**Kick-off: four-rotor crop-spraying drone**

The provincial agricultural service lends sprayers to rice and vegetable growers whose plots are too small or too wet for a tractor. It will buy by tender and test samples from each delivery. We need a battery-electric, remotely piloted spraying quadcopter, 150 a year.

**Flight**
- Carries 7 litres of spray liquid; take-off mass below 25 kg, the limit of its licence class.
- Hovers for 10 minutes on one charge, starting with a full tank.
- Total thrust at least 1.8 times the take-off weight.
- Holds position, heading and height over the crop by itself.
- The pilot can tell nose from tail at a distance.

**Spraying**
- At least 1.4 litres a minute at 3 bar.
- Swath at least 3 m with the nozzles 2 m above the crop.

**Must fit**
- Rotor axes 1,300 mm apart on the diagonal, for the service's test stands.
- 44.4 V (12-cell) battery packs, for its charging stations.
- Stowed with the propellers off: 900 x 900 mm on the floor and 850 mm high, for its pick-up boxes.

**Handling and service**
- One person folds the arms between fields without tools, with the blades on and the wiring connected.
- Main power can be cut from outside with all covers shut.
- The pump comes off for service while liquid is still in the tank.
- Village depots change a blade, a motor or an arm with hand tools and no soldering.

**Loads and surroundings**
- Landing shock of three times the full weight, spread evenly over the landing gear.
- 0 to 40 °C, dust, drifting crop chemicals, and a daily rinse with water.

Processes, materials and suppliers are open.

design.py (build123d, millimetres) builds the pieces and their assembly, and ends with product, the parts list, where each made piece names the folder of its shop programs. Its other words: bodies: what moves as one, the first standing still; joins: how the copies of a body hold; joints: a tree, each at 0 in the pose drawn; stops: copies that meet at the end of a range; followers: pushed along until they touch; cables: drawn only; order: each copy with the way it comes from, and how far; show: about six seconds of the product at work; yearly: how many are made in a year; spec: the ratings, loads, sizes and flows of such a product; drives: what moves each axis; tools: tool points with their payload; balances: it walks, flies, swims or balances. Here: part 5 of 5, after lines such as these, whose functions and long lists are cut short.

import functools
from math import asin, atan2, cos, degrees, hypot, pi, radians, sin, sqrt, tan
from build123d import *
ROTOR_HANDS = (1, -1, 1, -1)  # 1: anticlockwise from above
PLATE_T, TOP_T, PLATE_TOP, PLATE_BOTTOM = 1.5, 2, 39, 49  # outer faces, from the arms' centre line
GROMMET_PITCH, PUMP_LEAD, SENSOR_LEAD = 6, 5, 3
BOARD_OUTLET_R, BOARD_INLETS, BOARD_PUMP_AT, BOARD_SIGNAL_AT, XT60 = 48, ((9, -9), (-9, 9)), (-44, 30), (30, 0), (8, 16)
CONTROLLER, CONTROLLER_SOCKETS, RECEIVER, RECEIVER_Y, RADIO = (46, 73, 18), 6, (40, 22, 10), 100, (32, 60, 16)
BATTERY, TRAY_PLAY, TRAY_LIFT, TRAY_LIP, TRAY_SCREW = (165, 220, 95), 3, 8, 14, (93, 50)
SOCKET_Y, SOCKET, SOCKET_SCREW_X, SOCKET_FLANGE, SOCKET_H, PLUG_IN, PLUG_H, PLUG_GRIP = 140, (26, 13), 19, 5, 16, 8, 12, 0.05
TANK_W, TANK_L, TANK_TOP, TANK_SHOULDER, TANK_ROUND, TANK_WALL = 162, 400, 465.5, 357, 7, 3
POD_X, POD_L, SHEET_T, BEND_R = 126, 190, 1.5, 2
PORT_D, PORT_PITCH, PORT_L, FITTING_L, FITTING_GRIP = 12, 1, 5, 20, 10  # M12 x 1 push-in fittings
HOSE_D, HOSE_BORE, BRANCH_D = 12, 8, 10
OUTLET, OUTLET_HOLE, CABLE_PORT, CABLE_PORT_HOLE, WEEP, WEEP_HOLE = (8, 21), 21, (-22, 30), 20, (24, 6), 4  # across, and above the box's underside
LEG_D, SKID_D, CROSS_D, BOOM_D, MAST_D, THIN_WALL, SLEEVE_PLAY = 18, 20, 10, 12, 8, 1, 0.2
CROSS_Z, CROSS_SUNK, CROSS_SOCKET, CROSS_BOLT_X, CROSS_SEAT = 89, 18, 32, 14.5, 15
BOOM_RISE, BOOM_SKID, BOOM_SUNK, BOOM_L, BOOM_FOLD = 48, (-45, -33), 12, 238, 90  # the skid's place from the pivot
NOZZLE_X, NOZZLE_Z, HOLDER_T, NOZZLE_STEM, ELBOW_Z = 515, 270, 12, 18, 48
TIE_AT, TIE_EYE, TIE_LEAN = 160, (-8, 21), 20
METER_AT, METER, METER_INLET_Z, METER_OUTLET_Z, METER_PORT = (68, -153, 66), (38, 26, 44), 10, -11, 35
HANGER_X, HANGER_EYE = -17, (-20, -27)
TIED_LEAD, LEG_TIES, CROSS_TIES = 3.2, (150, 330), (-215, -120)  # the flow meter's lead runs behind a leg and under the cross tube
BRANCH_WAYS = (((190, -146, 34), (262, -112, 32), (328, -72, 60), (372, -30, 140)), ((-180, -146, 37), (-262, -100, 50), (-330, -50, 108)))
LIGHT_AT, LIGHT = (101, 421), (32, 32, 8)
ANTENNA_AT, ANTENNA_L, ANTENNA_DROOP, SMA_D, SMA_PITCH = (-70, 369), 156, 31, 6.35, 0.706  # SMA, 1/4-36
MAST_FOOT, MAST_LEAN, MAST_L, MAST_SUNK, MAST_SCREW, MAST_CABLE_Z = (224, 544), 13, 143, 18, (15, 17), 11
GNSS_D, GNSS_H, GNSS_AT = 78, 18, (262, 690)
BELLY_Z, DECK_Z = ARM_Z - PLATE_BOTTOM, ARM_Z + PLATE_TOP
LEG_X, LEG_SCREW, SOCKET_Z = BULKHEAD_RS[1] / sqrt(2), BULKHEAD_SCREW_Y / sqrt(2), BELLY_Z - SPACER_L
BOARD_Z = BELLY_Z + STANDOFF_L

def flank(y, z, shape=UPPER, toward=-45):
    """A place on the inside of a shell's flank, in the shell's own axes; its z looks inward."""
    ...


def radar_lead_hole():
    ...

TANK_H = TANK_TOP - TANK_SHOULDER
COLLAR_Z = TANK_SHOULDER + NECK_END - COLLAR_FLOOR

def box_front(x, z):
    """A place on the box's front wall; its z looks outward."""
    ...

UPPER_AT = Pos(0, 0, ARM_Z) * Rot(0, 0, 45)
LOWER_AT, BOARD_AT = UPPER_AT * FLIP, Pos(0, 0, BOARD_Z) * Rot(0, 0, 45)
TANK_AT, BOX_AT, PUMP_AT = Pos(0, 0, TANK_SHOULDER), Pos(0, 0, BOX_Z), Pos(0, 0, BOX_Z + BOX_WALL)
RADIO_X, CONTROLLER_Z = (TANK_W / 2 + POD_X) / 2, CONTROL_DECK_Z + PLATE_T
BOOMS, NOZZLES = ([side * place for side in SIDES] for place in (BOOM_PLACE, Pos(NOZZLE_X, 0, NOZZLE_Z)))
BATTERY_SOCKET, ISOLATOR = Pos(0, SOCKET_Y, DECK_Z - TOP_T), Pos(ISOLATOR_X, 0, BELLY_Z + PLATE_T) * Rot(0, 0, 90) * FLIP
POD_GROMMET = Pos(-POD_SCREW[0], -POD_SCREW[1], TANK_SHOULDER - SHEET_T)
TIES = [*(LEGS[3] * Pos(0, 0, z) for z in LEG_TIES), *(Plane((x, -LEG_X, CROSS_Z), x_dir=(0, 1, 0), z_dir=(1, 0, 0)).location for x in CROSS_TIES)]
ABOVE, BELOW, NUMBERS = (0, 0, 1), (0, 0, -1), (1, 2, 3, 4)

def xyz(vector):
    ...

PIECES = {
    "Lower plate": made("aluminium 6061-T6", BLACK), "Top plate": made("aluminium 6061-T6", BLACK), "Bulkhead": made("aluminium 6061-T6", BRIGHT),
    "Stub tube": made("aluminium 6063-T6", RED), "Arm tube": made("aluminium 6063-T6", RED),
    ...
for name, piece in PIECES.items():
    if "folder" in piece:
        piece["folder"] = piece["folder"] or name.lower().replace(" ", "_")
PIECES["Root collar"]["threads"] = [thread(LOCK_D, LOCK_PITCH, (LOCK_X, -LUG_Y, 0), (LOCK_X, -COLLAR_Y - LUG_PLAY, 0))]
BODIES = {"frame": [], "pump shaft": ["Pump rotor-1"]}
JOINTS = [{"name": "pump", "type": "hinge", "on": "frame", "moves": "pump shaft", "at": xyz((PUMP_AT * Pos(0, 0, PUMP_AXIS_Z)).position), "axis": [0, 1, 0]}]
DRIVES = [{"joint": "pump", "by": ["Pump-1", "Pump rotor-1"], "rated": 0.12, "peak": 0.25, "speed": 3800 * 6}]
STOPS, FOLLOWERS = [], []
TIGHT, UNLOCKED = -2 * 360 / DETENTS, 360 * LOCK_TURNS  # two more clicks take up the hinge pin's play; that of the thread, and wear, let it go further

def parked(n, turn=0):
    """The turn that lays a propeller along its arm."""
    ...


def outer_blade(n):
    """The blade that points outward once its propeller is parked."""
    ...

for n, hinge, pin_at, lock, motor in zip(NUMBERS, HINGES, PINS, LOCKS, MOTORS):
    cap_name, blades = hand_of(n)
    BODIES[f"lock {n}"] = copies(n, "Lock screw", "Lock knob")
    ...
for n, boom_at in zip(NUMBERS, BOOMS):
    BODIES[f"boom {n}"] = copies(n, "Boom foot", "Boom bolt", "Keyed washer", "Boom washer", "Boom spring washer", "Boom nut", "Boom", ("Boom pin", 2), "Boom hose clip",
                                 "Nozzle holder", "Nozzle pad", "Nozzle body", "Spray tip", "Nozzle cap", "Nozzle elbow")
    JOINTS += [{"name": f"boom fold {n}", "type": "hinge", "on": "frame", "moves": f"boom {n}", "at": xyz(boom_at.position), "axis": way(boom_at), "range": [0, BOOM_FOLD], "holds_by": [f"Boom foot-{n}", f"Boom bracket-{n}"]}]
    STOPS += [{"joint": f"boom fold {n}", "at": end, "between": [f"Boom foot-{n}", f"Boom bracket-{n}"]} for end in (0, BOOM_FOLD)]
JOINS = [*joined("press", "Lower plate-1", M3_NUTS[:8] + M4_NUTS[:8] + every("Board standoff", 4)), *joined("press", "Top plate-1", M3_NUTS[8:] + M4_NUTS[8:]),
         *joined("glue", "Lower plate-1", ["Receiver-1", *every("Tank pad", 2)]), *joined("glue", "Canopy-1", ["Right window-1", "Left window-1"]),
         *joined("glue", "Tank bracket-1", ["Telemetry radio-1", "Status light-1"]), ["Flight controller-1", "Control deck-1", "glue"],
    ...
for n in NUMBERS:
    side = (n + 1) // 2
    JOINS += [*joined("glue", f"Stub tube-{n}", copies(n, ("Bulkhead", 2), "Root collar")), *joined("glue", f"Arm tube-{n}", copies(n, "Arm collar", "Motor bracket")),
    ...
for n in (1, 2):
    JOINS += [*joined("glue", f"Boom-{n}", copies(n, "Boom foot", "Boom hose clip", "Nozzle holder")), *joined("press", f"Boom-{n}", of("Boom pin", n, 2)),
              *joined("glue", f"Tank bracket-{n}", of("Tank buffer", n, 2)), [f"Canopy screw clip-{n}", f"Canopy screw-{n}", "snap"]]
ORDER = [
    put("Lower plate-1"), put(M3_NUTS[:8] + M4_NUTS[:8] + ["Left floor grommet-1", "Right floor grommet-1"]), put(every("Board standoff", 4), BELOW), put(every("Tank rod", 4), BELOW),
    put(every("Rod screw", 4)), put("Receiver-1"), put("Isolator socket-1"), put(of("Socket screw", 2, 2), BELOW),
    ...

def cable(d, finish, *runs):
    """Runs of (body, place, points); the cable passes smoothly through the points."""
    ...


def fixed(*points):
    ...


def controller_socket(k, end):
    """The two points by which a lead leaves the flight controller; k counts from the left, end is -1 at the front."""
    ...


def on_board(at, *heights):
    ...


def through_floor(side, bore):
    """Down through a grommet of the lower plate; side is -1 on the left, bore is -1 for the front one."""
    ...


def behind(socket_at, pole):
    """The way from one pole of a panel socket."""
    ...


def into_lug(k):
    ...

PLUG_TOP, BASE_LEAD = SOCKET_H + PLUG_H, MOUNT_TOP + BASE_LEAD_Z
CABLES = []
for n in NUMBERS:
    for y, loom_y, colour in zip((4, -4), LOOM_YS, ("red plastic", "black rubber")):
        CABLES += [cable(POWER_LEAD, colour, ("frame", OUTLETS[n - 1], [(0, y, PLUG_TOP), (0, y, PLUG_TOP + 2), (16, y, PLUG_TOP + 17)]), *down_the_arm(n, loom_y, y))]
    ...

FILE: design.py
for x, colour in ((7, "red plastic"), (-7, "black rubber")):
    top = DECK_Z - TOP_T + PLUG_TOP
    CABLES += [cable(6.5, colour, fixed((x, BATTERY[1] / 2, top + 50), (x, BATTERY[1] / 2 + 3, top + 50), (x, SOCKET_Y, top + 22), (x, SOCKET_Y, top)))]
# The plus lead runs beside the minus lead, then beside its own return from the isolator, so the battery current encloses no loop under the compass
CABLES += [cable(6.5, "red plastic", behind(BATTERY_SOCKET, 1), fixed((-2, SOCKET_Y - 34, BOARD_Z + 31), (-7, 70, BOARD_Z + 31), (-3, 36, BOARD_Z + 33), (16, 13, BOARD_Z + 34), (46, -10, BOARD_Z + 35),
                                                                      (74, -16, BOARD_Z + 35), (110, -13, BOARD_Z + 39)), ("frame", ISOLATOR, behind(ISOLATOR, -1)[2][::-1])),
           cable(6.5, "red plastic", behind(ISOLATOR, 1), fixed((110, -5, BOARD_Z + 39), (72, -8, BOARD_Z + 32)), into_lug(0)),
           cable(6.5, "black rubber", behind(BATTERY_SOCKET, -1), fixed((-10, SOCKET_Y - 34, BOARD_Z + 31), (-15, 60, BOARD_Z + 30)), into_lug(1))]
PUMP_PORT = [(BOX_AT * box_front(*CABLE_PORT) * Pos(0, 0, h)).position for h in (10, -4, -13)]
RADAR_PORT = [(LOWER_AT * radar_lead_hole() * Pos(0, 0, h)).position for h in (-12, 0, 12)]
MAST_PORT = [(UPPER_AT * flank(0, MAST_CABLE_Z) * Pos(0, 0, h)).position for h in (34, 14, 0, -14)]
TIED = [(tie * Pos(0, -(tube + TIED_LEAD) / 2, along)).position for tie, tube in zip(TIES, (LEG_D, LEG_D, CROSS_D, CROSS_D)) for along in (-12, 12)]
CABLES += [
    cable(4, "black rubber", on_board(BOARD_SIGNAL_AT, 8, 14), fixed((32, 44, BOARD_Z + 30), (30, 64, BOARD_Z + 44), (16, 58, BOARD_Z + 54), *controller_socket(5, 1)[::-1])),
    cable(2.5, "grey plastic", fixed(*controller_socket(4, 1), (14, 62, BOARD_Z + 40), (14, 72, BOARD_Z + 14), (6, RECEIVER_Y - 17, BELLY_Z + 7), (0, RECEIVER_Y - 10, BELLY_Z + 6.5))),
    cable(PUMP_LEAD, "black rubber", on_board(BOARD_PUMP_AT, 10, 14), fixed((-72, -27, BOARD_Z + 32), *through_floor(-1, -1), (-100, -62, 420), *((POD_GROMMET * Pos(0, 0, h)).position for h in (14, -8)),
                                                                 (-86, -100, 300), (-52, -112, 246), *PUMP_PORT)),
    cable(SENSOR_LEAD, "black rubber", fixed(*controller_socket(2, -1), (-40, -56, BOARD_Z + 46), (-76, -42, BOARD_Z + 32), *through_floor(-1, 1), (-100, -66, 442), (-104, -100, 428), (-138, -113, 398), (-168, -118, 352),
                                   *TIED[:4], (-266, -118, 108), (-252, -120, 86), *TIED[4:], (-80, -136, 79), (-55, -149, 67), (-28, -164, 46), (11, -160, 29), (44, -153, 29), (56, -153, 37), (56, -153, 44))),
    cable(SENSOR_LEAD, "black rubber", fixed(*controller_socket(3, -1), (8, -80, BOARD_Z + 46), (36, -140, BOARD_Z + 36), *RADAR_PORT[::-1], (44, -226, 444), (30, -233, 418), (8, -231, 412), (0, -231, 419), (0, -231, 423))),
    cable(SENSOR_LEAD, "black rubber", fixed(*controller_socket(5, -1), (24, -56, BOARD_Z + 58), (56, -46, BOARD_Z + 60), (130, -12, BOARD_Z + 52), *MAST_PORT, (238, 0, 545), (241, -3, 585), (247, -8, 640), (254, -14, 668), (258, -27, 682), (258, -28, GNSS_AT[1]))),
    cable(SENSOR_LEAD, "black rubber", fixed(*controller_socket(4, -1), (34, -56, BOARD_Z + 50), (76, -46, BOARD_Z + 34), *through_floor(1, -1), (98, -62, 430), (LIGHT_AT[0], -82, LIGHT_AT[1]), (LIGHT_AT[0], 4 - POD_L / 2, LIGHT_AT[1]))),
    cable(SENSOR_LEAD, "black rubber", fixed(*controller_socket(3, 1), (20, 64, BOARD_Z + 58), (62, 30, BOARD_Z + 56), (84, -24, BOARD_Z + 36), *through_floor(1, 1), (100, 10, 410), (RADIO_X, 48, 385), (RADIO_X, 42, 367), (RADIO_X, 34, 365), (RADIO_X, 29, 365))),
    cable(2.5, "grey plastic", fixed((RADIO_X, -29, 365), (RADIO_X, -40, 365), (RADIO_X + 1, -60, 368), (POD_X - 12, *ANTENNA_AT), (POD_X - 7, *ANTENNA_AT)))]
for n, s in ((1, 1), (2, -1)):
    outlet = [(METER_AT[0] + s * x, METER_AT[1], METER_AT[2] + METER_OUTLET_Z) for x in (METER_PORT - FITTING_GRIP, METER_PORT + 10)]
    hanger = [(HANGER_X + x, HANGER_EYE[0] - LEG_X, CROSS_Z + HANGER_EYE[1]) for x in (12, -12)] * (s < 0)
    eye = Pos(TIE_AT, *TIE_EYE) * Rot(0, 90 - TIE_LEAN, 0)
    CABLES += [cable(BRANCH_D, "white plastic", fixed(*outlet, *hanger, *BRANCH_WAYS[n - 1]),
                     (f"boom {n}", BOOMS[n - 1] * eye, [(0, 0, -14), (0, 0, 14)]),
                     (f"boom {n}", NOZZLES[n - 1], [(-90, -4, 4), (-62, 0, ELBOW_Z - 8), (-28, 0, ELBOW_Z), (FITTING_GRIP - 24, 0, ELBOW_Z)]))]

SPIN = {"pump": 2160, **{f"rotor {n}": hand * 2160 + parked(n) for n, hand in zip(NUMBERS, ROTOR_HANDS)}}
product = {
    "name": "Agricultural spraying quadcopter drone, 1300 mm, 7 litres",
    "yearly": 150,
    "pieces": PIECES, "bodies": BODIES, "joins": JOINS, "joints": JOINTS, "stops": STOPS, "followers": FOLLOWERS, "drives": DRIVES,
    "tools": [{"on": "Tank-1", "at": [0, 0, TANK_SHOULDER + TANK_H / 3], "payload_kg": 7}],
    "balances": True,  # it flies
    # 44.4 V rail: battery with its 250 A fuse, 8 AWG leads, battery plug, isolator key in the plus lead, M5 terminals, power board; 75 A in a full hover, 216 A peak.
    #   The key is reached from outside, 180 below the rotors and between two discs. Pulling it cuts every drive; it goes in last, when the canopy is shut.
    #   rotors 1 to 4: 12 AWG pair from an XT60 socket to the arm's 80 A speed controller, 54 A peak; three phase leads with bullet connectors; a signal pair from the flight controller.
    #   pump: three-core lead from the board's pump socket (supply, return, speed pulse) to the controller inside the pump, 1.4 A.
    # 12 V rail: step-down converter on the power board, 0.5 A; through the flight controller's lead to height radar and telemetry radio.
    # 5 V rail: step-down converter on the power board, 1.2 A; flight controller, and from its sockets receiver, satellite receiver, flow meter and status light.
    # The rotors have no brake or encoder: the controllers read back EMF. Only the pilot's stop command, or disarming on the ground, cuts their speed signals.
    # Failsafe: on a lost link or a low battery the pump stops and the rotors run on; the aircraft hovers, returns and lands.
    # Settings: once the key is plugged in, the rotors stay off until the pilot starts them; the crew sets the height limit and the fence at each field.
    "cables": CABLES,
    "order": ORDER,
    "show": [{"move": SPIN, "seconds": 3.5, "steady": True},
             {"move": {**{f"lock {n}": UNLOCKED for n in NUMBERS}, **{f"blade fold {outer_blade(n)}": -90 for n in NUMBERS}, "boom fold 1": BOOM_FOLD, "boom fold 2": BOOM_FOLD}, "seconds": 1},
             {"move": {f"arm fold {n}": 100 for n in NUMBERS}, "seconds": 1.5}],
    "spec": {"grams": 15400,
             "volts": 44.4, "watts": 3300, "run_hours": 0.17,
             "flows": [{"of": "water", "bar": 3, "in": [0, 0, COLLAR_Z + 2], "out": xyz(Vector(METER_AT) + (METER_PORT - 12, 0, METER_OUTLET_Z)), "bore": 6},
                       *({"of": "water", "bar": 3, "in": xyz((place * Pos(-12, 0, ELBOW_Z)).position), "out": xyz((place * Pos(0, 0, -49)).position)} for place in NOZZLES)]},
}
